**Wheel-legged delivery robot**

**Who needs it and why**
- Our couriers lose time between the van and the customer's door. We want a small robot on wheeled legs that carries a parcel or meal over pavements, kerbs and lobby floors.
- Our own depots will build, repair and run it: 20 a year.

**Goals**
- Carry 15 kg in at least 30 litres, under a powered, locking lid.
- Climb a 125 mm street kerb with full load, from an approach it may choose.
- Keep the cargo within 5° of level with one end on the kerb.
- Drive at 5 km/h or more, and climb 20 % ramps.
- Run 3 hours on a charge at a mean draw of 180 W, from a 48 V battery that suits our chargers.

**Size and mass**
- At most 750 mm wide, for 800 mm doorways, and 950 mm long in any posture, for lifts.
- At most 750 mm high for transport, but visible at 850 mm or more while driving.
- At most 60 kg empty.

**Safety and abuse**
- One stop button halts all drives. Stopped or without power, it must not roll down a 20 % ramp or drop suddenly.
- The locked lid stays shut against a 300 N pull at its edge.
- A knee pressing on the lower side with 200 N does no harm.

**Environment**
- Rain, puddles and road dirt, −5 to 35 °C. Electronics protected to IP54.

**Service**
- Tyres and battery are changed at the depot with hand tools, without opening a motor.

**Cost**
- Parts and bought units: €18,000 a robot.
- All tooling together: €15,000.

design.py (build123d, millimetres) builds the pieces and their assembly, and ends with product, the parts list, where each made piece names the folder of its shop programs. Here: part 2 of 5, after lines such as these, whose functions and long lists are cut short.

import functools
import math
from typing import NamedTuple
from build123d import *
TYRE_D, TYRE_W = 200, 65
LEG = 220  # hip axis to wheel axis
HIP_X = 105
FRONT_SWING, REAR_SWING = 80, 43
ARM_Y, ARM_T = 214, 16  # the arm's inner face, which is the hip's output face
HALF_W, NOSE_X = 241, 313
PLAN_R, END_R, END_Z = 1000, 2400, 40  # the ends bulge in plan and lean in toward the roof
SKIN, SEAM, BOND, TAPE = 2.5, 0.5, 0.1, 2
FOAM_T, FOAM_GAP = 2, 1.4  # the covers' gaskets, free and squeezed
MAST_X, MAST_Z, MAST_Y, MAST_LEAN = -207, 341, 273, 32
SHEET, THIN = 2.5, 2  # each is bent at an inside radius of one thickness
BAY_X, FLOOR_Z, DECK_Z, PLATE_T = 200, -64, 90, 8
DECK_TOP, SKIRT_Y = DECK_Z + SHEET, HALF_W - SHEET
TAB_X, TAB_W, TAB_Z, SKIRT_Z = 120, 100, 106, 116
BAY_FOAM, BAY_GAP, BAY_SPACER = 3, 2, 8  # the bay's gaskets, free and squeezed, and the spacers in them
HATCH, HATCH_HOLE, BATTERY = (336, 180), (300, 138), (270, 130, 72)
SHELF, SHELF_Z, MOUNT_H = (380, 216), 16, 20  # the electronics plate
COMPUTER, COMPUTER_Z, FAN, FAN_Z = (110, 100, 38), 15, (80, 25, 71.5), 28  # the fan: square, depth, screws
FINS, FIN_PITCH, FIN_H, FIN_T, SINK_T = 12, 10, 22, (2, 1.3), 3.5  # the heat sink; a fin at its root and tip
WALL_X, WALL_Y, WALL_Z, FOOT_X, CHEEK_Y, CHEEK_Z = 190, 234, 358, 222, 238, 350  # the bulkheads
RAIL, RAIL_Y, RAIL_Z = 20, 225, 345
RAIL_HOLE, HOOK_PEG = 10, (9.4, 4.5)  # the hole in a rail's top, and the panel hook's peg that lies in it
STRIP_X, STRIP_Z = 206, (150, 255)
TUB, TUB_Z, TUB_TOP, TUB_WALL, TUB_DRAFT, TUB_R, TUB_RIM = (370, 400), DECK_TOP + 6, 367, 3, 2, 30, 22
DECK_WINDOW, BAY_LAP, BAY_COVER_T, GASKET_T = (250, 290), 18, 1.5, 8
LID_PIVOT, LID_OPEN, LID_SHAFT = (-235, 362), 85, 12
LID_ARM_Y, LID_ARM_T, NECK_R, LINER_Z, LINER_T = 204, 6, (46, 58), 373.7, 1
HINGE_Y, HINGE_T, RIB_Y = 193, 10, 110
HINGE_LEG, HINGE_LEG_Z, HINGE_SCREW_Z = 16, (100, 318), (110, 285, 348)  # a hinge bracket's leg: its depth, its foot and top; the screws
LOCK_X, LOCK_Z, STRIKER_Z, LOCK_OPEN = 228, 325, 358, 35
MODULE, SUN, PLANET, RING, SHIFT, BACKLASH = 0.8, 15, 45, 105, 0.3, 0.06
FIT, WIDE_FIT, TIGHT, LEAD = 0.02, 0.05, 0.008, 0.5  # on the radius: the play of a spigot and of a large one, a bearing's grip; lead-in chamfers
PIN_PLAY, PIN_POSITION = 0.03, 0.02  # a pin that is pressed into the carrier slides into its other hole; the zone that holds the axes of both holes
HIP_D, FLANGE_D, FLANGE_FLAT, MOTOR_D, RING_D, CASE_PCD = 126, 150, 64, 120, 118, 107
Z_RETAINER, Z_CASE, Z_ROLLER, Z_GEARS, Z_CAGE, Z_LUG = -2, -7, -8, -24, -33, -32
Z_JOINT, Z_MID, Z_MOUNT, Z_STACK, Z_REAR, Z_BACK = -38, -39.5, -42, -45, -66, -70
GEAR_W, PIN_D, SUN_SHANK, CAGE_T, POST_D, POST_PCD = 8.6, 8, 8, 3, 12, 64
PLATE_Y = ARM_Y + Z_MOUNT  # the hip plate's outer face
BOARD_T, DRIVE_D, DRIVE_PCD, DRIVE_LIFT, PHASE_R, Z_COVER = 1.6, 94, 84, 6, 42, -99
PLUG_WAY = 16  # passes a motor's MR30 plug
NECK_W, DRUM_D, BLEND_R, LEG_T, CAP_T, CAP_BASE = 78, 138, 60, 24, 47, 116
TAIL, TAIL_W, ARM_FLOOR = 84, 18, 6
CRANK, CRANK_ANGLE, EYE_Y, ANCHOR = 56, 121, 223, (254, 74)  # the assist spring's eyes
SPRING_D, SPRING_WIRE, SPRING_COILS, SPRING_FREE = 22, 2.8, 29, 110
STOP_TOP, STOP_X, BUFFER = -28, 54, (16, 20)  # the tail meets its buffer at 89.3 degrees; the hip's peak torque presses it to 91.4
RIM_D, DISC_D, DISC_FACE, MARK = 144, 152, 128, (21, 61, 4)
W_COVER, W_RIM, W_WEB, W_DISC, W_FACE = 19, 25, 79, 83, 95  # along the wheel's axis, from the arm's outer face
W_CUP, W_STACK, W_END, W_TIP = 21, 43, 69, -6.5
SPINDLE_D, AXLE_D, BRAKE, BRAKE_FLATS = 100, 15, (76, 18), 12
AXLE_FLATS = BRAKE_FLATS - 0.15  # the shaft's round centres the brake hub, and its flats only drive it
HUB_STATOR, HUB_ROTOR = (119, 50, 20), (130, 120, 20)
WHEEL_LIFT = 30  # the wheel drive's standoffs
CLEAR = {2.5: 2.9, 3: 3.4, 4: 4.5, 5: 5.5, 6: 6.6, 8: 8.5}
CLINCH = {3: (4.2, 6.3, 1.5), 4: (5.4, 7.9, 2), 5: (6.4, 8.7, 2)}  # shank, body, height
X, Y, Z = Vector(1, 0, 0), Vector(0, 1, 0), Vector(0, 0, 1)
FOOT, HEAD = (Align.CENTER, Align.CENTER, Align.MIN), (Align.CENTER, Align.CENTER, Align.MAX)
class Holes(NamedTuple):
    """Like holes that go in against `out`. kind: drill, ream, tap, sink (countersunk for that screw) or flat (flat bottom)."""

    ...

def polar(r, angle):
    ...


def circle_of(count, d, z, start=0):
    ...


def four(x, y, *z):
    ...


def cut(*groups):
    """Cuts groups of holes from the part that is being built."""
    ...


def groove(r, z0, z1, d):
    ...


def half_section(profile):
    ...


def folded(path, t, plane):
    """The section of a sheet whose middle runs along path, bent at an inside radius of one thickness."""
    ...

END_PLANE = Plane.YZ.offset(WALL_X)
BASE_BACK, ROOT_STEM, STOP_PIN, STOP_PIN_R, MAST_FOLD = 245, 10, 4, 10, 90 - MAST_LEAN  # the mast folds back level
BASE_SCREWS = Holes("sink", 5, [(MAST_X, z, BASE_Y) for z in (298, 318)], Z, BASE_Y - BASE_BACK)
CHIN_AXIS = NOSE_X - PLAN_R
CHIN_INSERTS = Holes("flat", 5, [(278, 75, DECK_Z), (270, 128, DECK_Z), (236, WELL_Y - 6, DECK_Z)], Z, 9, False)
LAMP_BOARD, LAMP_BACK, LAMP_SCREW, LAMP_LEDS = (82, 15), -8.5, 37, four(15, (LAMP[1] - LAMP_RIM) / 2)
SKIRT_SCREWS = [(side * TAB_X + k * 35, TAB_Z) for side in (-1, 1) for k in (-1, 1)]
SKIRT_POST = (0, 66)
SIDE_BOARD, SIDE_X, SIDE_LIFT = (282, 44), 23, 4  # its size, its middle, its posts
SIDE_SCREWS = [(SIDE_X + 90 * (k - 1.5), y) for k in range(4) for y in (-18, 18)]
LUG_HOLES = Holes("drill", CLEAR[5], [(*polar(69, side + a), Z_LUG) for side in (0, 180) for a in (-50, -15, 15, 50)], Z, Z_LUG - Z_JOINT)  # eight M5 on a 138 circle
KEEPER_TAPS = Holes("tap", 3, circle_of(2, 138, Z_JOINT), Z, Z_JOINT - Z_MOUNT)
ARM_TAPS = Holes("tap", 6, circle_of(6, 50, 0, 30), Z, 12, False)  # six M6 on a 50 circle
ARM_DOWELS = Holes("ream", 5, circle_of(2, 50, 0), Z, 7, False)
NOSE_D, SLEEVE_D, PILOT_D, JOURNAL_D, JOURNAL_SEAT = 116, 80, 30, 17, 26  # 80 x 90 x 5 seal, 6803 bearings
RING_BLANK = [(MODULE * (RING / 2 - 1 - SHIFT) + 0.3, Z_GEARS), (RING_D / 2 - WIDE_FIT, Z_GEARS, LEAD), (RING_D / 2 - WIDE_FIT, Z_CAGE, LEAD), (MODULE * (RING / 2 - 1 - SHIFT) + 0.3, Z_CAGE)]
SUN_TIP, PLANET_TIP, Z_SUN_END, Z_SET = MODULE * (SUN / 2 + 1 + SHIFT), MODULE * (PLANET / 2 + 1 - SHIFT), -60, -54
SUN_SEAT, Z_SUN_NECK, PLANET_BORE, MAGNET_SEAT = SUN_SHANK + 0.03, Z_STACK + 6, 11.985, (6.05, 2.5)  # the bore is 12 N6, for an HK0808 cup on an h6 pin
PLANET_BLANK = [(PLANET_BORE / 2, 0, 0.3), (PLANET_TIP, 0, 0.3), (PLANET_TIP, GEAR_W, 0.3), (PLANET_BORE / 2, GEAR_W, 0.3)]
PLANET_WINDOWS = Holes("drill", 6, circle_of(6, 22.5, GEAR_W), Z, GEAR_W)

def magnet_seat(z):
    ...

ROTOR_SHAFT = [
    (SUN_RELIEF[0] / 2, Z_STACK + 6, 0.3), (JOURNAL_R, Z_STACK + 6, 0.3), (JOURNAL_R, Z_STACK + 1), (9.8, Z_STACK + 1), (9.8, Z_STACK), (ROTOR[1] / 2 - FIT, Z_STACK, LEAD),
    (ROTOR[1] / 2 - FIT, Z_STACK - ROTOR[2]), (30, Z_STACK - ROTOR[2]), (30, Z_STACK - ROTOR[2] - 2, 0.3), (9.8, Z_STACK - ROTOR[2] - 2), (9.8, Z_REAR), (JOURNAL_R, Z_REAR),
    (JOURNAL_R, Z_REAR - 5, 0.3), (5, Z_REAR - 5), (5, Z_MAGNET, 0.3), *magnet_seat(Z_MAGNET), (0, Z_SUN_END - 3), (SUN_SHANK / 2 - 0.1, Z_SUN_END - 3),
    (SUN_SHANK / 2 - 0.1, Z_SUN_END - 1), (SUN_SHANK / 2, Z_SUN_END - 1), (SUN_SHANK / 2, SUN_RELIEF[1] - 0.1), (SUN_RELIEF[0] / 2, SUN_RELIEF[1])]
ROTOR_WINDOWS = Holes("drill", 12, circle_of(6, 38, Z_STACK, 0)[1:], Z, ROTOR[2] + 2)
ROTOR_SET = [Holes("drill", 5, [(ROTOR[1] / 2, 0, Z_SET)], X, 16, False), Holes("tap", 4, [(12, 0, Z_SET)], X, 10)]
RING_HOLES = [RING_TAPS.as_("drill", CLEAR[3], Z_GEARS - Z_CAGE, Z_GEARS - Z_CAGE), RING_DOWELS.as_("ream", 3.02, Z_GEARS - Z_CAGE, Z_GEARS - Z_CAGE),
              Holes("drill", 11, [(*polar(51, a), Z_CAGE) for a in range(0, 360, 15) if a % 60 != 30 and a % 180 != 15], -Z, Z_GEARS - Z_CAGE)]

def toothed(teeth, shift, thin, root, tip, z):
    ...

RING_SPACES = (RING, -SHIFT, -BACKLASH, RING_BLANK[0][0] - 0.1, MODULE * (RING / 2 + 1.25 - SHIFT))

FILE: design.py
def make_planet():
    with BuildPart() as planet:
        extrude(toothed(PLANET, -SHIFT, BACKLASH, PLANET_TIP - 2.25 * MODULE, PLANET_TIP, 0), amount=GEAR_W, dir=Z)
        Hole(PLANET_BORE / 2)
        chamfer(planet.edges().filter_by(GeomType.CIRCLE).filter_by(lambda e: e.is_closed), PLANET_BLANK[0][2])
        cut(PLANET_WINDOWS)
    return planet.part


def make_ring_gear():
    with BuildPart() as ring:
        revolve(half_section(RING_BLANK), Axis.Z)
        cut(*RING_HOLES)
        extrude(toothed(*RING_SPACES, Z_CAGE), amount=Z_GEARS - Z_CAGE, dir=Z, mode=Mode.SUBTRACT)
    return ring.part


def make_rotor_shaft():
    with BuildPart() as shaft:
        revolve(half_section(ROTOR_SHAFT), Axis.Z)
        cut(ROTOR_WINDOWS, *ROTOR_SET)
    return shaft.part


# The drive board's chip side is z = 0 and looks at the magnet; its other parts and sockets are on top.
DRIVE_HOLES = [p[:2] for p in circle_of(3, DRIVE_PCD, 0, 90)]
DRIVE_SOCKETS = {"supply": (-8, 30), "bus": (6, 30), "phases": (0, -17), "brake": (20.5, -31.5), "thermistor": (-27, -30.5)}
DRIVE_NOTCH = (12, 31)  # width, and its floor's distance from the axis
HIP_BOARD = Pos(0, 0, Z_BACK - DRIVE_LIFT) * Rot(0, 180, 0)


def make_drive_board():
    with BuildPart() as board:
        with BuildSketch() as outline:
            Circle(DRIVE_D / 2)
            with Locations((0, -DRIVE_NOTCH[1])):
                RectangleRounded(DRIVE_NOTCH[0], 30, 3, align=(Align.CENTER, Align.MAX), mode=Mode.SUBTRACT)
            with Locations(*DRIVE_HOLES):
                Circle(1.6, mode=Mode.SUBTRACT)
        extrude(amount=BOARD_T)
    return board.part


COVER_SEAT = 4.4


def make_drive_cover():
    """Drawn in the drive board's frame."""
    top = Z_BACK - DRIVE_LIFT - Z_COVER
    with BuildPart() as cover:
        with Locations((0, 0, top)):
            Cylinder(54, top + DRIVE_LIFT - SEAM, align=HEAD)
        chamfer(cover.edges().sort_by(Axis.Z)[-1], 2)
        with Locations((0, 0, top - 1.8)):
            Cylinder(52, 40, align=HEAD, mode=Mode.SUBTRACT)
        with Locations(*[(x, y, BOARD_T) for x, y in DRIVE_HOLES]):
            Cylinder(3.4, COVER_SEAT, align=FOOT)
            with Locations((0, 0, COVER_SEAT - 1.5)):
                Cylinder(4.6, top - BOARD_T - COVER_SEAT + 1.5, align=FOOT)
            Cylinder(CLEAR[3] / 2, 40, align=FOOT, mode=Mode.SUBTRACT)
            with Locations((0, 0, COVER_SEAT)):
                Cylinder(3.2, 40, align=FOOT, mode=Mode.SUBTRACT)
        with BuildSketch(Plane.XY.offset(top)):
            with Locations((0, DRIVE_SOCKETS["supply"][1] - 0.5)):
                RectangleRounded(32, 12, 4)
            with GridLocations(9, 0, 7, 1):
                SlotOverall(26, 3, rotation=90)
        extrude(amount=-1.8, mode=Mode.SUBTRACT)
    return cover.part


# ================================================================ leg: x runs from the hip to the wheel, z = 0 is the arm's inner face
ARM_SEAT, PILOT_DEPTH, LEG_MAGNET = ARM_T - 6.5, 3.5, (8, 5)  # the magnet gives 35 mT at its chip, behind the side cover
ARM_HOLES = [ARM_TAPS.as_("drill", CLEAR[6], ARM_SEAT, ARM_SEAT), ARM_TAPS.as_("flat", 11, ARM_T, ARM_T - ARM_SEAT, False),
             Holes("ream", ARM_DOWELS.d + PIN_PLAY, ARM_DOWELS.points, -Z, 7, False), Holes("flat", LEG_MAGNET[0] + 0.05, [(0, 0, ARM_T)], Z, LEG_MAGNET[1] - 1.5, False)]
HUB_TAPS = Holes("tap", 4, circle_of(6, 112, 0, 30), -Z, 7)  # in the spindle's flange
HUB_HOLES = Holes("drill", CLEAR[4], [(LEG + x, y, ARM_T - ARM_FLOOR) for x, y, _ in HUB_TAPS.points], -Z, ARM_FLOOR)
SHIN_SCREWS, DRUM_SCREWS = [(x, side * y) for x, y in ((73, 30), (150, 32)) for side in (-1, 1)], [(LEG + x, y) for x, y in (polar(62.5, a) for a in range(-120, 121, 60))]
COVER_TAPS = Holes("tap", 3, [(x, y, 0) for x, y in SHIN_SCREWS + DRUM_SCREWS], -Z, 7, False)
EYE_TAPS = [Holes("tap", 8, [(*polar(NECK_W / 2, side * CRANK_ANGLE), EYE_Y - ARM_Y)], Vector(*polar(1, side * CRANK_ANGLE)), 13, False) for side in (-1, 1)]
SHIN = (70, 153, 14)  # the shin's pockets lie wholly under the cover: from, to, depth
CABLE_X, CABLE_Z, CABLE_HOLE, COVER_R = 88, -9.5, 12, HIP_D / 2 + 2


def leg_outline(inset=0, tail=False):
    with BuildSketch() as outline:
        with Locations((LEG / 2, 0)):
            SlotCenterToCenter(LEG, NECK_W)
        with Locations((LEG, 0)):
            Circle(DRUM_D / 2)
        fillet([v for v in outline.vertices() if LEG / 2 < v.X < LEG], BLEND_R)
        if tail:
            with Locations((-TAIL / 2, 0)):
                SlotOverall(TAIL, TAIL_W)
            fillet([v for v in outline.vertices() if -NECK_W / 2 < v.X < -1], 11)
        if inset:
            offset(amount=-inset)
    return outline.sketch


def shin_pockets():
    with BuildSketch() as pockets:
        with Locations(((SHIN[0] + SHIN[1]) / 2, 0)):
            Rectangle(SHIN[1] - SHIN[0], NECK_W - 10)
            Rectangle(SHIN[1], 4, mode=Mode.SUBTRACT)
        with Locations(*SHIN_SCREWS):
            Circle(6, mode=Mode.SUBTRACT)
        fillet(pockets.vertices(), 5.5)
    return pockets.sketch


def drum_pocket():
    with BuildSketch() as pocket:
        with Locations((LEG, 0)):
            Circle(DRUM_D / 2 - 6)
        with Locations(*DRUM_SCREWS):
            Circle(5.5, mode=Mode.SUBTRACT)
        fillet(pocket.vertices(), 5.5)
    return pocket.sketch


def make_leg_arm():
    with BuildPart() as arm:
        extrude(leg_outline(tail=True), amount=ARM_T)
        extrude(shin_pockets(), amount=SHIN[2], mode=Mode.SUBTRACT)
        extrude(drum_pocket(), amount=ARM_T - ARM_FLOOR, mode=Mode.SUBTRACT)
        with Locations((LEG, 0)):
            Hole(SPINDLE_D / 2)
        Cylinder(PILOT_D / 2, PILOT_DEPTH, align=FOOT, mode=Mode.SUBTRACT)
        mouths = [e for e in arm.edges().filter_by(GeomType.CIRCLE) if (round(e.radius, 2), round(e.center().Z)) in ((PILOT_D / 2, 0), (SPINDLE_D / 2, ARM_T))]
        chamfer(mouths, LEAD)
        cut(*ARM_HOLES, HUB_HOLES, COVER_TAPS, *EYE_TAPS)
    return arm.part


CAP = [(0, 1 - LEG_T), (CAP_BASE / 2, 1 - LEG_T), (CAP_BASE / 2 - 3, -CAP_T, 7), (0, -CAP_T)]
COVER_GRIP, COVER_LIP, COVER_FLANGE, COVER_POST, COVER_NOSE = 6, 1, 5, 5.5, 2.8


def cover_outline(inset):
    with BuildSketch() as outline:
        add(leg_outline(inset))
        Circle(COVER_R + inset, mode=Mode.SUBTRACT)
    return outline.sketch


def leg_solid(inset):
    with BuildPart() as body:
        extrude(leg_outline(inset), amount=inset - LEG_T)
        fillet(body.edges().group_by(Axis.Z)[0], 9 - inset)
        cap = [(0, 2 * inset - LEG_T + 1), (CAP[1][0] - inset, 2 * inset - LEG_T + 1), (CAP[2][0] - inset, inset - CAP_T, CAP[2][2] - 0.6 * inset), (0, inset - CAP_T)]
        revolve(Pos(LEG, 0) * half_section(cap), Axis((LEG, 0, 0), Z))
        Cylinder(COVER_R + inset, 100, mode=Mode.SUBTRACT)
    return body.part


@functools.cache
def make_leg_cover_a():
    """Closes the arm's inner side: a shin that ducts the cable, a drum, and a cap over the wheel's drive board. Its lip and posts land on the arm, and its flange on the gasket."""
    with BuildPart() as posts:
        extrude(leg_outline() - cover_outline(COVER_FLANGE), amount=-SKIN)
        with Locations(*COVER_TAPS.points):
            Cylinder(COVER_POST, LEG_T, align=HEAD)
    with BuildPart() as room:
        add(leg_solid(SKIN))
        add(posts.part, mode=Mode.SUBTRACT)
    with BuildPart() as cover:
        add(leg_solid(0))
        add(room.part, mode=Mode.SUBTRACT)
        extrude(cover_outline(COVER_LIP), amount=-FOAM_GAP, mode=Mode.SUBTRACT)
        with Locations(*COVER_TAPS.points):
            Cylinder(COVER_NOSE, FOAM_GAP, align=HEAD)
            Cylinder(CLEAR[3] / 2, LEG_T, align=HEAD, mode=Mode.SUBTRACT)
            with Locations((0, 0, -COVER_GRIP)):
                Cylinder(3.1, CAP_T, align=HEAD, mode=Mode.SUBTRACT)
        with Locations((CABLE_X, NECK_W / 2, CABLE_Z)):  # the cable's plugs pass when its slit grommet is out
            Cylinder(CABLE_HOLE / 2, 10, rotation=(90, 0, 0), mode=Mode.SUBTRACT)
    return cover.part


def make_leg_cover_b():
    return mirror(make_leg_cover_a(), Plane.XZ)


def make_leg_gasket():
    """Closed-cell foam, with an eye round each screw."""
    with BuildPart() as gasket:
        with BuildSketch():
            add(leg_outline() - cover_outline(COVER_FLANGE))
            with Locations(*SHIN_SCREWS, *DRUM_SCREWS):
                Circle(COVER_POST)
                Circle(COVER_NOSE + 0.2, mode=Mode.SUBTRACT)
            add(cover_outline(COVER_LIP + 0.2), mode=Mode.INTERSECT)
        extrude(amount=FOAM_T)
    return gasket.part


def spring_span(swing):
    """The assist spring's two eyes, as (distance from the middle, height), for a leg at this angle."""
    u, v = polar(CRANK, swing - 90 + CRANK_ANGLE)
    return Vector(HIP_X + u, v), Vector(*ANCHOR)


EYE_R, HOOK = 9, 1.2  # DIN 444 M8; a hook bears this far from the middle of its eye


def spring_length(swing):
    near, far = spring_span(swing)
    return (far - near).length - 2 * HOOK


def assist_spring(swing):
    with BuildPart() as spring:
        Cylinder(SPRING_D / 2, spring_length(swing), align=FOOT)
        Hole(SPRING_D / 2 - SPRING_WIRE)
        with Locations((0, 0, 0), (0, 0, spring_length(swing))):  # each end is a hook, which leaves room for its eye
            Box(EYE_R + 1, SPRING_D, SPRING_D + 2, mode=Mode.SUBTRACT)
    return spring.part


def make_front_spring():
    return assist_spring(FRONT_SWING)


def make_rear_spring():
    return assist_spring(REAR_SWING)


# ================================================================ wheel: z = 0 is the arm's outer face
HUB_SEAT, RIM_PILOT, W_FLANGE, W_BRAKE = 35, 22, W_WEB - 7, W_CUP - BRAKE[1]  # 6202 bearings
TRACK_BORE, TRACK_Z, SPINDLE_NECK = 97, (W_COVER - 2, W_CUP + 6), (W_CUP + 6, W_STACK - 9, 48)
SPINDLE = [
    (47.5, -5, LEAD), (SPINDLE_D / 2 - WIDE_FIT, -5, LEAD), (SPINDLE_D / 2 - WIDE_FIT, 0), (62, 0, LEAD), (62, HUB_TAPS.depth, 1), (49.5, HUB_TAPS.depth), (49.5, TRACK_Z[0]),
    (TRACK_BORE / 2 + 0.04, TRACK_Z[0]), (TRACK_BORE / 2 + 0.04, TRACK_Z[1], LEAD), *groove(32, *SPINDLE_NECK)[1:], (32, W_STACK, LEAD),
    (HUB_STATOR[1] / 2 - FIT, W_STACK), (HUB_STATOR[1] / 2 - FIT, W_END, LEAD), (HUB_SEAT / 2 - TIGHT, W_END, LEAD), (HUB_SEAT / 2 - TIGHT, W_END - 11),
    (15.5, W_END - 11), (15.5, W_CUP + 11), (HUB_SEAT / 2 - TIGHT, W_CUP + 11), (HUB_SEAT / 2 - TIGHT, W_CUP, LEAD), (45.5, W_CUP), (45.5, TRACK_Z[0] - 2), (47.5, TRACK_Z[0] - 4)]
SEAL_TRACK = [(TRACK_BORE / 2, TRACK_Z[0], 0.3), (SPINDLE_D / 2, TRACK_Z[0]), (SPINDLE_D / 2, TRACK_Z[1], 0.8), (TRACK_BORE / 2, TRACK_Z[1])]
STATOR_TAPS = Holes("tap", 3, circle_of(6, 57, W_STACK), Z, W_STACK - SPINDLE_NECK[1])  # the stator unscrews, so that the seal behind it can be changed
STATOR_HOLES = STATOR_TAPS.as_("drill", CLEAR[3], HUB_STATOR[2], HUB_STATOR[2])
BRAKE_TAPS = Holes("tap", 3, circle_of(3, BRAKE[0] - 8, W_CUP, 30), -Z, 6)
LIFT_TAPS = Holes("tap", 3, circle_of(3, DRIVE_PCD, W_CUP, 0), -Z, 6)
LEAD_HOLE = Holes("drill", PLUG_WAY, [(5 - PHASE_R, 0, W_CUP)], -Z, 6)
WHEEL_BOARD = Pos(0, 0, W_CUP - WHEEL_LIFT) * Rot(0, 0, -90) * Rot(0, 180, 0)
NUT_D, AXLE_THREAD = 12, (W_BRAKE + 2, W_TIP + 2)  # M12 x 1
AXLE_RELIEF = (AXLE_THREAD[0], AXLE_THREAD[0] - 2, 10.4)
AXLE = [
    (0, W_DISC), (RIM_PILOT / 2 - FIT, W_DISC, LEAD), (RIM_PILOT / 2 - FIT, W_WEB), (22, W_WEB, LEAD), (22, W_FLANGE, LEAD), (10, W_FLANGE), (10, W_END), ((AXLE_D + TIGHT) / 2, W_END),
    ((AXLE_D + TIGHT) / 2, AXLE_THREAD[0], LEAD), *groove(NUT_D / 2, *AXLE_RELIEF)[1:], (NUT_D / 2, AXLE_THREAD[1], 0.8), (4.5, AXLE_THREAD[1]),
    (4.5, W_TIP, 0.3), *magnet_seat(W_TIP)]
AXLE_TAPS = Holes("tap", 5, circle_of(4, 34, W_WEB, 45), Z, W_WEB - W_FLANGE)
DISC_SEAT = Holes("tap", 8, [(0, 0, W_DISC)], Z, 10, False)
SPACER = [(AXLE_D / 2 + 0.1, W_CUP + 11, 0.3), (10, W_CUP + 11, 0.3), (10, W_END - 11, 0.3), (AXLE_D / 2 + 0.1, W_END - 11, 0.3)]
RIM_WELL, COVER_GROOVE, W_SKIN = (W_RIM + 11, W_DISC - 7, 135), (W_RIM + 2, W_RIM + 4, 127.7), W_FACE - 2
W_RIM_STEP = W_DISC - 1.3  # 0.3 clear of the tyre ring's lip: the ring seats only on the web, under its screws
RIM = [
    (HUB_ROTOR[0] / 2 + FIT, W_RIM, 1), (RIM_D / 2, W_RIM, LEAD), *groove(RIM_D / 2, *RIM_WELL), (RIM_D / 2, W_RIM_STEP, LEAD),
    (64 - FIT, W_RIM_STEP), (64 - FIT, W_DISC, 0.3), (RIM_PILOT / 2, W_DISC, LEAD), (RIM_PILOT / 2, W_WEB, LEAD), (62.5, W_WEB, 2), (62.5, W_STACK + HUB_ROTOR[2]), (HUB_ROTOR[0] / 2 + FIT, W_STACK + HUB_ROTOR[2])]
RIM_TAPS = Holes("tap", 3, circle_of(6, 137, W_RIM), -Z, 7, False)
DISC_TAPS = Holes("tap", 3, circle_of(6, 114, W_DISC, 30), Z, W_DISC - W_WEB)
RIM_HOLES = AXLE_TAPS.as_("drill", CLEAR[5], W_DISC - W_WEB, W_DISC - W_WEB)
W_SHROUD = HUB_TAPS.depth + 1  # a shroud runs close to the spindle's flange, and is packed with grease ahead of the seal
MOTOR_COVER = [
    (55, W_COVER), (55.3, W_COVER - 1), (55.3, W_SHROUD, 0.3), (56.8, W_SHROUD, 0.3), (56.8, W_COVER), (DISC_D / 2, W_COVER, 2), (DISC_D / 2, W_RIM), (HUB_ROTOR[0] / 2 - FIT, W_RIM), *groove(HUB_ROTOR[0] / 2 - FIT, *COVER_GROOVE),
    (HUB_ROTOR[0] / 2 - FIT, W_RIM + 6, LEAD), (61.5, W_RIM + 6), (61.5, W_RIM + 1), (53, W_RIM + 1), (53, W_COVER + 5), (55, W_COVER + 5)]
MOTOR_COVER_HOLES = RIM_TAPS.as_("sink", 3, W_RIM - W_COVER, W_RIM - W_COVER)
TYRE_RING = [
    (DISC_FACE / 2 - 0.3, W_FACE), (DISC_FACE / 2, W_FACE), (DISC_D / 2, W_DISC + 3), (DISC_D / 2, W_DISC - 1, LEAD), (64, W_DISC - 1, 0.3), (64, W_DISC),
    (53, W_DISC), (53, W_DISC + 3), (61.5, W_DISC + 3), (61.5, W_SKIN), (DISC_FACE / 2 - 0.3, W_SKIN)]
TYRE_RING_HOLES = DISC_TAPS.as_("drill", CLEAR[3], 3, 3)
DISC_THREAD, DISC_RELIEF = (W_DISC - 2.5, W_DISC - 9), (W_DISC + 0.5, W_DISC - 2.5, 6.2)
DISC = [(0, W_FACE), (DISC_FACE / 2 - 0.4, W_FACE), (DISC_FACE / 2 - 0.4, W_SKIN), (8, W_SKIN), *groove(8, *DISC_RELIEF)[:3], (DISC_SEAT.d / 2, DISC_THREAD[0]), (DISC_SEAT.d / 2, DISC_THREAD[1], 0.8), (0, DISC_THREAD[1])]


def make_spindle():
    """Its flange is screwed to the arm with flange sealant."""
    with BuildPart() as spindle:
        revolve(half_section(SPINDLE), Axis.Z)
        cut(HUB_TAPS, BRAKE_TAPS, LIFT_TAPS, LEAD_HOLE, STATOR_TAPS)
    return spindle.part


def make_seal_track():
    """Hardened and plunge-ground for the wheel's lip seal."""
    with BuildPart() as track:
        revolve(half_section(SEAL_TRACK), Axis.Z)
    return track.part


FLATS_END = W_CUP - 4


def make_wheel_shaft():
    """Austenitic, like its nut: the encoder's magnet in its tip must have no iron round it."""
    with BuildPart() as shaft:
        revolve(half_section(AXLE), Axis.Z)
        with Locations(*[(side * (AXLE_FLATS / 2 + 2), 0, FLATS_END) for side in (-1, 1)]):
            Box(4, AXLE_D, FLATS_END - AXLE_THREAD[0], align=HEAD, mode=Mode.SUBTRACT)
        cut(AXLE_TAPS, DISC_SEAT)
    return shaft.part


def make_bearing_spacer():
    with BuildPart() as spacer:
        revolve(half_section(SPACER), Axis.Z)
    return spacer.part


def make_rim():
    """Its web is screwed to the shaft's flange with flange sealant."""
    with BuildPart() as rim:
        revolve(half_section(RIM), Axis.Z)
        cut(RIM_TAPS, RIM_HOLES, DISC_TAPS)
    return rim.part


def make_motor_cover():
    with BuildPart() as cover:
        revolve(half_section(MOTOR_COVER), Axis.Z)
        cut(MOTOR_COVER_HOLES)
    return cover.part


def disc_mark():
    with BuildSketch(Plane.XY.offset(W_FACE)) as mark:
        with Locations(((MARK[0] + MARK[1]) / 2, 0)):
            SlotOverall(MARK[1] - MARK[0], MARK[2])
    return mark.sketch


def make_tyre_ring():
    """The wheel's bevelled edge. Screwed on from outside, it clamps the tyre against the motor cover."""
    with BuildPart() as ring:
        revolve(half_section(TYRE_RING), Axis.Z)
        cut(TYRE_RING_HOLES)
    return ring.part


def make_wheel_disc():
    """Hides the ring's screws, and carries no torque. A key in its slot screws it into the shaft with threadlocker, until its edge springs on the ring."""
    with BuildPart() as disc:
        revolve(half_section(DISC), Axis.Z)
        extrude(disc_mark(), amount=W_SKIN - W_FACE, mode=Mode.SUBTRACT)
    return disc.part


W_TYRE = (W_RIM + W_DISC - 1) / 2


def carcass():
    """An airless 200 x 65 tyre before its tread. It is stretched on the rim, and squeezed between its flanges."""
    bead, bore, side, crown = W_TYRE - W_RIM + 0.5, RIM_D / 2 - 0.5, TYRE_W / 2, TYRE_D / 2
    with BuildPart() as tyre:
        with BuildSketch(Plane.XZ):
            with BuildLine():
                Polyline((DISC_D / 2 + 0.5, -bead), (bore, -bead), (bore, bead), (DISC_D / 2 + 0.5, bead))
                ThreePointArc((crown - 7, side - 4), (crown, 0), (crown - 7, 4 - side))
                for s in (-1, 1):
                    ThreePointArc((DISC_D / 2 + 0.5, s * bead), (crown - 15, s * side), (crown - 7, s * (side - 4)))
            make_face()
        revolve(axis=Axis.Z)
    return tyre.part


def front_tyre():
    """Five staggered rows of blocks."""
    row, blocks, depth = 12.5, 32, 3
    floor = lambda k: TYRE_D / 2 - depth - (k * row) ** 2 / 115
    with BuildPart() as tyre:
        add(carcass())
        with BuildSketch(Plane.XZ):
            with Locations(*[(floor(k) + 4.6, k * row) for k in (-1.5, -0.5, 0.5, 1.5)]):
                Rectangle(10, 3)
        revolve(axis=Axis.Z, mode=Mode.SUBTRACT)
        with Locations(*[Rot(0, 0, 360 * (n + k / 2 + 0.25) / blocks) * Pos(floor(k) + 5, 0, 1.04 * k * row) * Rot(20 if k % 2 else -20, 0, 0) for k in range(-2, 3) for n in range(blocks)]):
            Box(10, 4.5, row + 0.5, mode=Mode.SUBTRACT)
    return tyre.part


def rear_tyre():
    """Ribs across the tread."""
    ribs, depth, sweep = 44, 3.5, 56
    with BuildPart() as gap:
        with BuildSketch(Plane.XZ):
            with Locations((TYRE_D / 2 - 5, 0)):
                Rectangle(20, TYRE_W + 6)
            with Locations((TYRE_D / 2 - depth - sweep, 0)):
                Circle(sweep, mode=Mode.SUBTRACT)
        extrude(amount=2, both=True)
    with BuildPart() as tyre:
        add(carcass())
        with PolarLocations(0, ribs, 180 / ribs):
            add(gap.part, mode=Mode.SUBTRACT)
    return tyre.part


# ================================================================ chassis
# Hip plate and stop block stand upright: x along the robot, y up, z = 0 on the plate's outer face.
PLATE_TAPS = Holes("tap", 5, [(x + side * HIP_X, y, 0) for side in (-1, 1) for x, y, _ in LUG_HOLES.points], Z, PLATE_T)
BLOCK_TAPS = Holes("tap", 6, [(-10, -44, 0), (10, -44, 0)], -Z, 12, False)
WIRE_X, WIRE_Z, SIDE_WIRE_Z = 24, 78, 46
BLOCK_HOLES, POST_HOLE = Holes("drill", CLEAR[6], BLOCK_TAPS.points, Z, PLATE_T), Holes("drill", CLEAR[5], [(*SKIRT_POST, 0)], Z, PLATE_T)
GLAND_TAPS = Holes("tap", 16, [(-WIRE_X, WIRE_Z, -PLATE_T), (WIRE_X, WIRE_Z, -PLATE_T), (0, SIDE_WIRE_Z, -PLATE_T)], -Z, PLATE_T)  # an XT30 plug passes the bare M16 x 1.5 hole
CLOCK_HOLES = Holes("drill", CLEAR[3], [(x + side * HIP_X, y, 0) for side in (-1, 1) for x, y, _ in KEEPER_TAPS.points], Z, PLATE_T)  # take the tips of a hip's keeper screws
PLATE_TOP = Holes("tap", 4, [(x, DECK_Z, -PLATE_T / 2) for x in (-170, -70, 70, 170)], Y, 9, False)
PLATE_BOTTOM = Holes("tap", 4, [(x, FLOOR_Z, -PLATE_T / 2) for x in (-180, 0, 180)], -Y, 9, False)
PLATE_ENDS = [Holes("tap", 4, [(side * BAY_X, y, -PLATE_T / 2) for y in (-25, 70)], X * side, 10, False) for side in (-1, 1)]
EDGE_Y, PLATE_POCKET, HORN_DROP = PLATE_Y - PLATE_T / 2, 5, BAY_GAP + 2 * SHEET - SEAM


def plate_outline():
    with BuildSketch() as outline:
        with Locations((0, (DECK_Z + FLOOR_Z) / 2)):
            Rectangle(2 * BAY_X, DECK_Z - FLOOR_Z)
        fillet(outline.vertices().group_by(Axis.Y)[0], SHEET + 0.3)  # they lie in the tray's bends
        for end in (-1, 1):  # two horns fill the corners over its flanges' bends, with room for sealant
            with Locations((end * (BAY_X + SHEET), DECK_Z)):
                Rectangle(2 * SHEET, HORN_DROP, align=(Align.CENTER, Align.MAX))
            with Locations((end * (BAY_X + 2 * SHEET), DECK_Z - HORN_DROP)):
                Circle(2 * SHEET, mode=Mode.SUBTRACT)
    return outline.sketch


def plate_pockets():
    half = [(45, FLANGE_FLAT), (79, 26), (79, 76)]
    with BuildSketch() as pockets:
        with Locations((-HIP_X, 0), (HIP_X, 0)):
            Polygon(*half, *[(-x, y) for x, y in half[::-1]], align=None)
        Rectangle(2 * WIRE_X + 26, 2 * DECK_Z, mode=Mode.SUBTRACT)
        fillet(pockets.vertices(), 5)
    return pockets.sketch


def make_hip_plate():
    """A side of the electronics bay. Tray, deck and hips are bedded on it in sealant."""
    with BuildPart() as plate:
        extrude(plate_outline(), amount=-PLATE_T)
        extrude(plate_pockets(), amount=-PLATE_POCKET, mode=Mode.SUBTRACT)
        with Locations((-HIP_X, 0), (HIP_X, 0)):
            Hole(MOTOR_D / 2)
        chamfer(plate.edges().filter_by(GeomType.CIRCLE).filter_by(lambda e: e.radius > 50).group_by(Axis.Z)[-1], LEAD)
        cut(PLATE_TAPS, BLOCK_HOLES, POST_HOLE, GLAND_TAPS, CLOCK_HOLES, PLATE_TOP, PLATE_BOTTOM, *PLATE_ENDS)
    return plate.part


STOP_BOTTOM, STOP_MID = FLOOR_Z + 3, ARM_Y + ARM_T / 2 - PLATE_Y
BUFFER_TAPS = [Holes("tap", 5, [(x, STOP_TOP, STOP_MID) for x in (-29, 29)], Y, 10, False), *[Holes("tap", 5, [(side * STOP_X, -52, STOP_MID)], X * side, 10, False) for side in (-1, 1)]]
BLOCK_WINDOW = Holes("drill", 25, [(0, STOP_TOP, 32)], Y, STOP_TOP - STOP_BOTTOM)


def stop_outline():
    half = [(19, 0), (19, STOP_MID - 8), (STOP_X, STOP_MID - 8), (STOP_X, STOP_MID + 8), (19, STOP_MID + 8), (12, SKIRT_Y - PLATE_Y)]
    with BuildSketch(Plane.XZ.offset(-STOP_TOP)) as outline:
        Polygon(*half, *[(-x, z) for x, z in half[::-1]], align=None)
        fillet([v for v in outline.vertices() if abs(v.X) == 19 and v.Y > 1], 7)
    return outline.sketch


def make_stop_block():
    """Between a side's two hips: it holds their four buffers and backs the skirt."""
    with BuildPart() as block:
        extrude(stop_outline(), amount=STOP_TOP - STOP_BOTTOM, dir=-Y)
        cut(BLOCK_TAPS, BLOCK_WINDOW, *BUFFER_TAPS)
    return block.part


POST_L = SKIRT_Y - PLATE_Y
SKIRT_STAY = [(0, 0), (6, 0, LEAD), (6, POST_L, LEAD), (0, POST_L)]
STAY_TAPS = [Holes("tap", 5, [(0, 0, 0)], -Z, 11, False), Holes("tap", 5, [(0, 0, POST_L)], Z, 11, False)]


def make_skirt_post():
    with BuildPart() as post:
        revolve(half_section(SKIRT_STAY), Axis.Z)
        cut(*STAY_TAPS)
    return post.part


def through(d, points, out, t):
    return Holes("drill", d, points, out, t)


TRAY_Z, TRAY_X, TRAY_Y, TRAY_TOP = FLOOR_Z - SHEET, BAY_X + SHEET, PLATE_Y + 3, DECK_Z - BAY_GAP
TRAY_SCREWS = [through(CLEAR[4], [(x, side * EDGE_Y, TRAY_Z) for side in (-1, 1) for x, _, _ in PLATE_BOTTOM.points], -Z, SHEET),
               *[through(CLEAR[4], [(end * TRAY_X, side * EDGE_Y, z) for side in (-1, 1) for _, z, _ in PLATE_ENDS[0].points], X * end, SHEET) for end in (-1, 1)]]

HATCH_NUTS = through(CLINCH[4][0], [(x, y, FLOOR_Z) for x in range(-160, 161, 80) for y in (-80, 0, 80) if y or abs(x) > HATCH_HOLE[0] / 2], Z, SHEET)
MOUNT_HOLES = through(CLEAR[4], four(178, 98, TRAY_Z), -Z, SHEET)
TRUNK_Y, TRUNK_Z, TRUNK_X, TRUNK_D = {-1: 108, 1: 40}, 56, 243, 36  # in front and behind, the harness leaves the bay through two sealed entries and rises through the deck
TRUNK_HOLES = [through(TRUNK_D, [(end * TRAY_X, side * TRUNK_Y[end], TRUNK_Z) for side in (-1, 1)], X * end, SHEET) for end in (-1, 1)]
ENTRY_WAYS = {name: (*polar(11, angle), d) for name, angle, d in (
    ("upper outer", 30, 2.5), ("top", 90, 3.5), ("upper inner", 150, 2.5), ("lower inner", 210, 3.5), ("bottom", 270, 2.5), ("lower outer", 330, 3.5))}  # across, up, cable
FOOT_SCREW_X, FLANGE_SCREW_Y = 214, (-150, -50, 50, 150)
FLANGE_NUTS = through(CLINCH[4][0], [(end * FOOT_SCREW_X, y, TRAY_TOP - SHEET) for end in (-1, 1) for y in FLANGE_SCREW_Y], -Z, SHEET)
COMPUTER_FEET = four(4 * FIN_PITCH, 40)
COMPUTER_HOLES = through(CLEAR[4], [(-TRAY_X, y, COMPUTER_Z + z) for y, z in COMPUTER_FEET], -X, SHEET)
BREATHER_D = 12
FAN_LEAD_HOLE, BAY_VENT = through(10, [(-TRAY_X, -77, 36)], -X, SHEET), through(BREATHER_D + 0.3, [(TRAY_X, 110, TRUNK_Z)], X, SHEET)


def hatchway():
    with BuildSketch(Plane.XY.offset(FLOOR_Z)) as way:
        RectangleRounded(*HATCH_HOLE, 4)
    return way.sketch


def make_tray():
    x, z, top = BAY_X + SHEET / 2, FLOOR_Z - SHEET / 2, TRAY_TOP - SHEET / 2
    with BuildPart() as tray:
        extrude(folded([(-FOOT_X, top), (-x, top), (-x, z), (x, z), (x, top), (FOOT_X, top)], SHEET, Plane.XZ), amount=TRAY_Y, both=True)
        extrude(hatchway(), amount=-SHEET, mode=Mode.SUBTRACT)
        cut(*TRAY_SCREWS, HATCH_NUTS, MOUNT_HOLES, *TRUNK_HOLES, FLANGE_NUTS, COMPUTER_HOLES, FAN_LEAD_HOLE, BAY_VENT)
    return tray.part


def make_tray_gasket():
    """Closed-cell foam between an end flange of the tray and the deck, squeezed by a third. It butts on the sealant at the hip plates' horns."""
    with BuildPart() as gasket:
        with BuildSketch():
            with Locations((FOOT_X, 0)):
                Rectangle(FOOT_X - BAY_X - 2 * SHEET, 2 * TRAY_Y, align=(Align.MAX, Align.CENTER))
            with Locations(*[(FOOT_SCREW_X, y) for y in FLANGE_SCREW_Y]):
                Circle(BAY_SPACER / 2, mode=Mode.SUBTRACT)
        extrude(amount=BAY_FOAM)
    return gasket.part


# The computer's 30 W never enter the bay's air: its cold plate is screwed through the tray's front wall to a heat sink in the chin, with thermal paste on both faces.
# The fan draws air from the face's vents and the wheel wells, and drives 6 l/s down the fins and out through the chin's floor: 0.6 K/W in all.
SINK_X, SINK_Y, SINK_Z = -TRAY_X - SINK_T, 67, (COMPUTER_Z - COMPUTER[1] / 2, COMPUTER_Z + COMPUTER[1] / 2)
DUCT_Y, DUCT_WALL, DUCT_EAR = ((FINS - 1) * FIN_PITCH + FIN_T[0]) / 2 + 0.3, 1.5, 3
DUCT_X, FAN_X = SINK_X - FIN_H - 0.3, SINK_X - FIN_H - 9
DUCT_TAPS = Holes("tap", 3, [(SINK_X, y, COMPUTER_Z + z) for y, z in four(SINK_Y - 4.5, 40)], -X, SINK_T)
FAN_HOLES = through(CLEAR[4], four(FAN[2] / 2, FAN[2] / 2, FAN[1]), Z, FAN[1])
FAN_INSERTS = Holes("flat", 5, [(FAN_X, y, FAN_Z + z) for y, z, _ in FAN_HOLES.points], -X, 7, False)


def sink_section():
    with BuildSketch() as section:
        with Locations((SINK_X, 0)):
            Rectangle(SINK_T, 2 * SINK_Y, align=(Align.MIN, Align.CENTER))
            with GridLocations(0, FIN_PITCH, 1, FINS):
                Polygon((0, FIN_T[0] / 2), (-FIN_H, FIN_T[1] / 2), (-FIN_H, -FIN_T[1] / 2), (0, -FIN_T[0] / 2), align=None)
        fillet(section.vertices(), 0.4)
    return section.sketch


def make_heat_sink():
    """A length of stock profile; a bead of sealant runs round its edge."""
    with BuildPart() as sink:
        extrude(Plane.XY.offset(SINK_Z[0]) * sink_section(), amount=COMPUTER[1])
        cut(COMPUTER_HOLES.as_("drill", CLEAR[4], SINK_T, SINK_T), DUCT_TAPS)
    return sink.part


def make_fan_duct():
    """Carries the fan, and shuts the fins in except below, where it ends over the chin's slots."""
    back, foot, top, corner = -TRAY_X - SEAM, FLOOR_Z + SKIN + 1, FAN_Z + FAN[0] / 2, (Align.MAX, Align.CENTER, Align.MIN)
    with BuildPart() as duct:
        with Locations((back, 0, foot)):
            Box(back - DUCT_X + DUCT_WALL, 2 * (DUCT_Y + DUCT_WALL), top + DUCT_WALL - foot, align=corner)
        with Locations((-TRAY_X, 0, SINK_Z[0] - SEAM)):
            Box(SINK_T, 2 * SINK_Y, COMPUTER[1] + 2 * SEAM, align=corner, mode=Mode.SUBTRACT)
        with BuildSketch(Plane.YZ.offset(SINK_X)):
            with Locations(*[p[1:] for p in DUCT_TAPS.points]):
                RectangleRounded(12, 12, 1)
        extrude(amount=-DUCT_EAR)
        with BuildSketch(Plane.YZ.offset(FAN_X)):
            with Locations((0, FAN_Z)):
                Circle(FAN[0] / 2)
                with PolarLocations(FAN[2] / math.sqrt(2) - 6, 4, 45):
                    SlotCenterToCenter(12, 10)
        extrude(amount=DUCT_X - FAN_X)
        with Locations((back, 0, foot)):
            Box(back - DUCT_X, 2 * DUCT_Y, top - foot, align=corner, mode=Mode.SUBTRACT)
        cut(through(FAN[0] - 4, [(FAN_X, 0, FAN_Z)], -X, DUCT_X - FAN_X), FAN_INSERTS, DUCT_TAPS.as_("drill", CLEAR[3], DUCT_EAR, DUCT_EAR))
    return duct.part


HATCH_Z = TRAY_Z - BAY_GAP
HATCH_SCREWS = through(CLEAR[4], [(x, y, HATCH_Z - THIN) for x, y, _ in HATCH_NUTS.points], -Z, THIN)
BATTERY_SCREWS = through(CLEAR[4], four(110, 57, HATCH_Z - THIN), -Z, THIN)  # beside the cells


def make_hatch():
    with BuildPart() as hatch:
        with BuildSketch(Plane.XY.offset(HATCH_Z)):
            RectangleRounded(*HATCH, 8)
        extrude(amount=-THIN)
        cut(HATCH_SCREWS, BATTERY_SCREWS)
    return hatch.part


def make_hatch_gasket():
    """Closed-cell foam, bonded to the hatch and squeezed by a third."""
    with BuildPart() as gasket:
        with BuildSketch():
            RectangleRounded(*HATCH, 8)
            RectangleRounded(*HATCH_HOLE, 4, mode=Mode.SUBTRACT)
            with Locations(*[p[:2] for p in HATCH_NUTS.points]):
                Circle(CLEAR[4] / 2, mode=Mode.SUBTRACT)
        extrude(amount=BAY_FOAM)
    return gasket.part


SHELF_TOP, BOARD_LIFT = SHELF_Z + THIN, 6
PORTS = {  # on the computer's inner face, where a hand reaches them through the deck's window: y, z
    "level camera": (42, 48), "kerb camera": (-42, 48), "lidar": (42, 58), "satellite": (-42, 58), "right antenna": (21, 48), "left antenna": (-21, 48), "rear camera": (0, 48), "serial": (-10, 38), "supply": (-38, 40)}
CONTROL, CONTROL_X, POWER, POWER_X, CONTACTOR_AT = (72, 150), -24, (104, 150), 74, (158, 0)
SHELF_SCREWS = through(CLEAR[4], [(x, y, SHELF_TOP) for x, y, _ in MOUNT_HOLES.points], Z, THIN)
CONTACTOR_SCREWS = through(CLEAR[4], [(CONTACTOR_AT[0], y, SHELF_Z) for y in (-18, 18)], -Z, THIN)
CLAMP_AT, CLAMP = (-122, 82), (70, 22, 18)  # the braking resistor
CLAMP_SCREWS = through(CLEAR[3], [(CLAMP_AT[0] + x, CLAMP_AT[1], SHELF_Z) for x in (-25, 25)], -Z, THIN)
SHELF_WINDOWS = [((-140, 0), (140, 120)), ((155, 58), (50, 54))]  # middle and size; the first is a notch for the computer and its plugs
BATTERY_HOLE = through(24, [(165, -56, SHELF_TOP)], Z, THIN)


def board_holes(size):
    return [*four(size[0] / 2 - 5, size[1] / 2 - 5), (5 - size[0] / 2, 0), (size[0] / 2 - 5, 0)]


BOARD_POSTS = through(CLINCH[3][0], [(middle + x, y, SHELF_Z) for size, middle in ((CONTROL, CONTROL_X), (POWER, POWER_X)) for x, y in board_holes(size)], -Z, THIN)


def make_electronics_plate():
    with BuildPart() as plate:
        with BuildSketch(Plane.XY.offset(SHELF_Z)):
            RectangleRounded(*SHELF, 8)
            for size, middle in ((CONTROL, CONTROL_X), (POWER, POWER_X)):
                with Locations((middle, 0)):
                    RectangleRounded(size[0] - 24, size[1] - 10, 8, mode=Mode.SUBTRACT)
            for middle, size in SHELF_WINDOWS:
                with Locations(middle):
                    RectangleRounded(*size, 8, mode=Mode.SUBTRACT)
        extrude(amount=THIN)
        cut(SHELF_SCREWS, CONTACTOR_SCREWS, CLAMP_SCREWS, BATTERY_HOLE, BOARD_POSTS)
    return plate.part


def plain_board(size, holes, d=3.2, x=0):
    with BuildPart() as board:
        with BuildSketch():
            with Locations((x, 0)):
                RectangleRounded(*size, 3)
            with Locations(*holes):
                Circle(d / 2, mode=Mode.SUBTRACT)
        extrude(amount=BOARD_T)
    return board.part


# Sockets, in each board's frame.
POWER_SOCKETS = {"battery": (38, -42), "contactor": (38, -17), "stop button": (35, 0), "coil": (40, 14), "charge": (38, 34), "key": (38, 45), "resistor": (-42, 34), "link": (-40, -18), "computer": (-42, -38)}
DRIVE_OUTLETS = [(x, side * 66) for x in (-33, -11, 11, 33) for side in (-1, 1)]  # the four hips, then the four wheels
FRONT_LEADS, REAR_LEADS = ("left lamp", "left sonar", "sonar", "lid motor", "right sonar", "right lamp"), ("left lamp", "speaker", "lid switch", "left sonar", "sonar", "right sonar", "servo", "right lamp")
CONTROL_SOCKETS = {
    **{f"front {name}": (-26, y) for name, y in zip(FRONT_LEADS, (-48, -35, -22, 22, 35, 48))},
    **{f"rear {name}": (26, y) for name, y in zip(REAR_LEADS, (-59, -47, -35, -23, -11, 11, 23, 49))},
    "left side": (2, -68), "right side": (2, 68), "fan": (-17, -68), "computer": (-26, -10), "link": (0, -52)}
SIDE_SOCKET, LAMP_SOCKET = (0, 0), (0, 0)


def make_control_board():
    return plain_board(CONTROL, board_holes(CONTROL))


def make_power_board():
    return plain_board(POWER, board_holes(POWER))


def make_side_board():
    """Reads the magnets in two legs' hubs, and lights the blue bar."""
    return plain_board(SIDE_BOARD, SIDE_SCREWS, x=SIDE_X)


SIDE_RIM, SIDE_WALL, SIDE_TOP, HUMP, HUMP_HOLE = 3.5, 1.2, 4.3, (28, 12), 10  # the cover's heights are from the board's underside
SIDE_HOLES = Holes("sink", 3, [(x, y, SIDE_TOP) for x, y in SIDE_SCREWS], Z, SIDE_TOP)


def side_outline(grow):
    with BuildSketch() as outline:
        with Locations((SIDE_X, 0)):
            RectangleRounded(*(size + 2 * (grow + SEAM) for size in SIDE_BOARD), 3 + SEAM + grow)
    return outline.sketch


def make_side_cover():
    """Shuts the side board in against the skirt. The legs' magnets pass outside it, and its hump lies between their tails."""
    foot = SHEET - SIDE_LIFT + FOAM_GAP
    with BuildPart() as cover:
        extrude(Pos(0, 0, foot) * side_outline(SIDE_RIM), amount=SIDE_TOP - foot)
        Box(HUMP[0], SIDE_BOARD[1] + 2 * SIDE_RIM, HUMP[1], align=FOOT)
        extrude(Pos(0, 0, foot) * side_outline(0), amount=SIDE_TOP - SIDE_WALL - foot, mode=Mode.SUBTRACT)
        Box(HUMP[0] - 2 * SIDE_WALL, SIDE_BOARD[1], HUMP[1] - 1.5, align=FOOT, mode=Mode.SUBTRACT)
        with Locations(*[(x, y, BOARD_T) for x, y in SIDE_SCREWS]):
            Cylinder(3.9, SIDE_TOP - BOARD_T, align=FOOT)
        cut(SIDE_HOLES, through(HUMP_HOLE, [(*SIDE_SOCKET, HUMP[1])], Z, 2))
    return cover.part


def make_side_gasket():
    with BuildPart() as gasket:
        extrude(side_outline(SIDE_RIM) - side_outline(0), amount=FOAM_T)
    return gasket.part


def make_lamp_board():
    return plain_board(LAMP_BOARD, [(-LAMP_SCREW, 0), (LAMP_SCREW, 0)], 2.2)


DECK_SCREWS = through(CLEAR[4], [(x, side * EDGE_Y, DECK_TOP) for side in (-1, 1) for x, _, _ in PLATE_TOP.points], Z, SHEET)
CHIN_SCREWS = through(CLEAR[4], [(a * x, b * y, DECK_TOP) for a in (-1, 1) for b in (-1, 1) for x, y, _ in CHIN_INSERTS.points], Z, SHEET)
ANCHOR_HOLES = through(CLEAR[8], four(ANCHOR[0], EYE_Y, DECK_TOP), Z, SHEET)
WALL_FEET = [(FOOT_SCREW_X, y) for y in (-200, 200)]
BAY_NUTS = through(CLINCH[4][0], [*four(126, 146, DECK_Z), *four(45, 155, DECK_Z), *four(135, 52, DECK_Z)], -Z, SHEET)
WALL_NUTS = through(CLINCH[4][0], [(end * x, y, DECK_Z) for end in (-1, 1) for x, y in WALL_FEET], -Z, SHEET)
TUB_NUTS = through(CLINCH[4][0], four(152, 120, DECK_Z), -Z, SHEET)
SENSOR_FEET, LOCK_FOOT = [(-256, -70), (-256, 70)], (233, 9)
FOOT_NUTS = through(CLINCH[4][0], [(x, y, DECK_Z) for x, y in (*SENSOR_FEET, LOCK_FOOT)], -Z, SHEET)
TAB_NUTS = [through(CLINCH[4][0], [(x, side * (SKIRT_Y - SHEET), z) for x, z in SKIRT_SCREWS], -Y * side, SHEET) for side in (-1, 1)]
CHIN_WINDOWS = [((-254, 0), (62, 116)), *[((TRUNK_X, side * 105), (40, 72)) for side in (-1, 1)]]  # middle and size; they lighten the deck over the chins, and the front one feeds the fan
DECK_TRUNKS = through(TRUNK_D, [(end * TRUNK_X, side * y, DECK_TOP) for end, y in TRUNK_Y.items() for side in (-1, 1)], Z, SHEET)


def deck_window(grow=0):
    with BuildSketch() as outline:
        RectangleRounded(*(size + 2 * grow for size in DECK_WINDOW), 20 + grow)
    return outline.sketch


def make_deck():
    """The lid of the electronics bay and the floor of the box."""
    edge, z = SKIRT_Y - 2 * SHEET, DECK_Z + SHEET / 2
    with BuildPart() as deck:
        with BuildSketch(Plane.XY.offset(DECK_Z)):
            Rectangle(2 * NOSE_X, 2 * edge)
            for end in (-1, 1):
                with Locations(Pos(end * CHIN_AXIS, 0) * Rot(0, 0, 90)):
                    Circle(PLAN_R - 12, mode=Mode.INTERSECT)
        extrude(amount=SHEET)
        y = SKIRT_Y - SHEET / 2
        for end in (-1, 1):
            extrude(folded([(-y, SKIRT_Z), (-y, z), (y, z), (y, SKIRT_Z)], SHEET, Plane.YZ.offset(end * TAB_X)), amount=TAB_W / 2, both=True)
        with BuildSketch(Plane.XY.offset(DECK_Z)):  # under its cover, a hand reaches the plugs and boards here
            add(deck_window())
            for middle, size in CHIN_WINDOWS:
                with Locations(middle):
                    RectangleRounded(*size, 12)
        extrude(amount=SHEET, mode=Mode.SUBTRACT)
        cut(DECK_SCREWS, CHIN_SCREWS, ANCHOR_HOLES, WALL_NUTS, BAY_NUTS, TUB_NUTS, FOOT_NUTS, *TAB_NUTS, DECK_TRUNKS, FLANGE_NUTS.as_("drill", CLEAR[4], -SHEET - BAY_GAP, SHEET))
    return deck.part


BAY_COVER_TOP = DECK_TOP + BAY_GAP + BAY_COVER_T
BAY_SCREWS = through(CLEAR[4], [(x, y, BAY_COVER_TOP) for x, y, _ in BAY_NUTS.points], Z, BAY_COVER_T)


def make_bay_cover():
    """Shuts the deck's window against the rain that runs down round the tub."""
    with BuildPart() as cover:
        with BuildSketch(Plane.XY.offset(BAY_COVER_TOP)):
            add(deck_window(BAY_LAP))
        extrude(amount=-BAY_COVER_T)
        cut(BAY_SCREWS)
    return cover.part


def make_bay_gasket():
    """Closed-cell foam, bonded to the cover inside its screws, which squeeze it by a third, down to their spacers."""
    with BuildPart() as gasket:
        with BuildSketch():
            add(deck_window(8) - deck_window())
            with Locations(*[p[:2] for p in BAY_NUTS.points]):
                Circle(BAY_SPACER / 2 + 3)
                Circle(BAY_SPACER / 2, mode=Mode.SUBTRACT)
        extrude(amount=BAY_FOAM)
    return gasket.part


# ================================================================ box
# The bulkhead is drawn as the rear one; the front one is the same piece turned round.
WALL_IN = WALL_X - THIN
WALL_SCREWS = through(CLEAR[4], [(x, y, DECK_TOP + THIN) for x, y in WALL_FEET], Z, THIN)
FLANGE_SCREWS = through(CLEAR[4], [(FOOT_SCREW_X, y, DECK_TOP + THIN) for y in FLANGE_SCREW_Y], Z, THIN)  # through the deck into the tray's flange
RAIL_SCREWS = through(CLEAR[5], [(WALL_X, side * RAIL_Y, RAIL_Z) for side in (-1, 1)], X, THIN)
STRIP_SCREWS = [through(CLEAR[4], [(STRIP_X, side * CHEEK_Y, z) for z in STRIP_Z], Y * side, THIN) for side in (-1, 1)]
HINGE_SCREWS = through(CLEAR[4], [(WALL_IN, side * (HINGE_Y + HINGE_T / 2), z) for side in (-1, 1) for z in HINGE_SCREW_Z], -X, THIN)
GEARBOX_SCREWS = through(CLEAR[4], [(WALL_IN, y, z) for y in (-10, 10) for z in (326, 348)], -X, THIN)
RIB_NUTS = through(CLINCH[4][0], [(WALL_IN, side * RIB_Y, z) for side in (-1, 1) for z in (322, 342)], -X, THIN)
LOCK_SCREW_Y, LOCK_SCREW_Z = (-20, 42), (293, 337)  # for the lock post and the lock bracket
LOCK_SCREWS = through(CLEAR[4], [(WALL_IN, y, z) for y in LOCK_SCREW_Y for z in LOCK_SCREW_Z], -X, THIN)
MAST_NUT = through(CLINCH[5][0], [(WALL_IN, RAIL_Y, 290)], -X, THIN)
SPEAKER_AT, SPEAKER = (-130, 200), (66, 24)
SPEAKER_SCREWS = through(CLEAR[3], [(WALL_IN, SPEAKER_AT[0], SPEAKER_AT[1] + z) for z in (-26, 26)], -X, THIN)


def make_bulkhead():
    """One cheek runs up to its rail, and a lid stop screw goes in over it; the other ends under the place of the mast bracket."""
    x, y, z = WALL_X - THIN / 2, CHEEK_Y - THIN / 2, DECK_TOP + THIN / 2
    with BuildPart() as wall:
        extrude(folded([(FOOT_X, z), (x, z), (x, WALL_Z)], THIN, Plane.XZ), amount=WALL_Y, both=True)
        extrude(folded([(FOOT_X, -y), (x, -y), (x, y), (FOOT_X, y)], THIN, Plane.XY.offset(STRIP_Z[0] - 20)), amount=CHEEK_Z - STRIP_Z[0] + 20, dir=Z)
        with Locations((WALL_IN, WALL_Y, STRIP_Z[1] + 20)):
            Box(FOOT_X - WALL_IN, CHEEK_Y - WALL_Y, WALL_Z - STRIP_Z[1], align=Align.MIN, mode=Mode.SUBTRACT)
        with BuildSketch(END_PLANE):
            with Locations(*[(side * (LID_ARM_Y + LID_ARM_T / 2), WALL_Z) for side in (-1, 1)]):
                SlotOverall(2 * (WALL_Z - LID_PIVOT[1] + NECK_R[1] + 6), LID_ARM_T + 2, rotation=90)
            with Locations((0, 200)):
                RectangleRounded(170, 160, 15)
            with Locations((-190, 195), (190, 195)):
                RectangleRounded(44, 150, 15)
            with Locations(*[(y, z) for y in (-126, 126) for z in (140, 268)]):
                RectangleRounded(58, 46, 12)
        extrude(amount=-THIN, mode=Mode.SUBTRACT)
        cut(WALL_SCREWS, FLANGE_SCREWS, RAIL_SCREWS, *STRIP_SCREWS, HINGE_SCREWS, GEARBOX_SCREWS, RIB_NUTS, LOCK_SCREWS, MAST_NUT, SPEAKER_SCREWS)
    return wall.part


ANGLE, ANGLE_T, ANGLE_Z = 30, 5, (280, 353)  # the mast bracket
ANGLE_SCREWS = through(CLEAR[5], [(-WALL_X - ANGLE_T, -RAIL_Y, z) for z in (MAST_NUT.points[0][2], RAIL_Z)], -X, ANGLE_T)
ANGLE_NUTS = through(CLINCH[5][0], [(x, ANGLE_T - BASE_BACK, z) for x, z, _ in BASE_SCREWS.points], Y, ANGLE_T)
ANGLE_WINDOW = through(21, [(MAST_X, -BASE_BACK, MAST_Z)], -Y, ANGLE_T)  # passes the mast's nut and washers


def make_mast_bracket():
    """A length of angle that takes the mast's load into the front bulkhead and the left rail's end."""
    with BuildPart() as bracket:
        with BuildSketch(Plane((-WALL_X, -BASE_BACK, ANGLE_Z[0]))):
            Rectangle(ANGLE, ANGLE_T, align=(Align.MAX, Align.MIN))
            Rectangle(ANGLE_T, ANGLE, align=(Align.MAX, Align.MIN))
        extrude(amount=ANGLE_Z[1] - ANGLE_Z[0])
        cut(ANGLE_SCREWS, ANGLE_NUTS, ANGLE_WINDOW)
    return bracket.part


RAIL_TAPS = [Holes("tap", 5, [(end * WALL_IN, 0, 0)], X * end, 14) for end in (-1, 1)]
RAIL_SEAT = through(RAIL_HOLE, [(0, 0, RAIL / 2)], Z, 1.8)  # through the lips of the top slot
RAIL_CORE = 4.2


def rail_section():
    """A 20 x 20 profile with a slot in each side and a core for M5."""
    with BuildSketch() as section:
        RectangleRounded(RAIL, RAIL, 1.5)
        with PolarLocations(0, 4):
            Polygon((11, -3), (11, 3), (8.2, 3), (8.2, 5.5), (6.8, 5.5), (4, 2.7), (4, -2.7), (6.8, -5.5), (8.2, -5.5), (8.2, -3), align=None, mode=Mode.SUBTRACT)
        Circle(RAIL_CORE / 2, mode=Mode.SUBTRACT)
    return section.sketch


def make_rail():
    with BuildPart() as rail:
        extrude(Plane.YZ * rail_section(), amount=WALL_IN, both=True)
        cut(*RAIL_TAPS, RAIL_SEAT)
    return rail.part


TUB_SCREWS = Holes("drill", 6.9, [(x, y, TUB_Z - 1) for x, y, _ in TUB_NUTS.points], -Z, TUB_WALL + 2)
TUB_PARTING, TUB_STEP = TUB_TOP - 10, 230  # a step stiffens the walls
TUB_PAD, TUB_PAD_X = (20, 280), (-108, -35, 35, 108)


def tub_solid(inset=0):
    lean = math.tan(math.radians(TUB_DRAFT))
    with BuildPart() as tub:
        for z, step in ((TUB_Z + inset, 4), (TUB_STEP - 6 + inset / 8, 4), (TUB_STEP + 6 + inset / 8, 0), (TUB_PARTING, 0), (TUB_TOP - inset, 0)):
            shrink = inset + step + lean * abs(TUB_PARTING - z)
            with BuildSketch(Plane.XY.offset(z)):
                RectangleRounded(TUB[0] - 2 * shrink, TUB[1] - 2 * shrink, TUB_R - shrink)
        loft(ruled=True)
        fillet(tub.edges().group_by(Axis.Z)[0], 12 - inset)
        fillet(tub.edges().group_by(Axis.Z)[-1], 7 - inset)
        for x in (-70, 0, 70):  # three ribs stiffen the floor
            with BuildSketch(Plane((x, 0, TUB_Z - 18))):
                SlotCenterToCenter(250, 48 + 2 * inset, rotation=90)
                split(bisect_by=Plane.YZ)
            revolve(axis=Axis((x, 0, TUB_Z - 18), Y), mode=Mode.SUBTRACT)
    return tub.part


def tub_rim(inset):
    with BuildSketch(Plane.XY.offset(TUB_TOP)) as outline:
        RectangleRounded(TUB[0] - 2 * inset, TUB[1] - 2 * inset, TUB_R - inset + 4)
    return outline.sketch


def make_cargo_tub():
    with BuildPart() as tub:
        add(tub_solid())
        add(tub_solid(TUB_WALL), mode=Mode.SUBTRACT)
        extrude(tub_rim(TUB_RIM), amount=-10, mode=Mode.SUBTRACT)
        cut(TUB_SCREWS)
    return tub.part


def make_tub_pad():
    """Bonded on the bay's cover, it bears the tub's floor between its ribs."""
    with BuildPart() as pad:
        with BuildSketch():
            RectangleRounded(*TUB_PAD, 4)
        extrude(amount=BAY_FOAM)
    return pad.part


# The lid's arms, hinge brackets and cowl ribs are drawn flat: x to the rear, y up, as in the body's frame.
LINER_X, LINER_FLANGE, LINER_Y = (-182, 236), 12, 170  # its two upturned webs, and their flanges under the skin
LID_ARM_X, SPOKE, SPOKE_W = (-193, 232), -120, 12
LINER_TAPS = Holes("tap", 3, [(x, LINER_Z, LID_ARM_T / 2) for x in (-150, 35, 208)], -Y, 7, False)
BEAM, STRIKER, STRIKER_T, CLAW_Y, CLAW_T = (6, 20), (32, 39), 3, -2, 4
STRIKER_Y, STRIKER_X = CLAW_Y + CLAW_T / 2, LOCK_X + STRIKER_T / 2
BEAM_X, BEAM_Z = STRIKER_X - STRIKER_T - BEAM[0] / 2, LINER_Z + BEAM[1] / 2
BEAM_TAPS = [Holes("tap", 3, [(BEAM_X, side * LID_ARM_Y, BEAM_Z + z) for z in (-5, 5)], Y * side, 8, False) for side in (-1, 1)]
STRIKER_TAPS = Holes("tap", 4, [(STRIKER_X - STRIKER_T, STRIKER_Y + y, BEAM_Z) for y in (-9, 9)], X, BEAM[0])
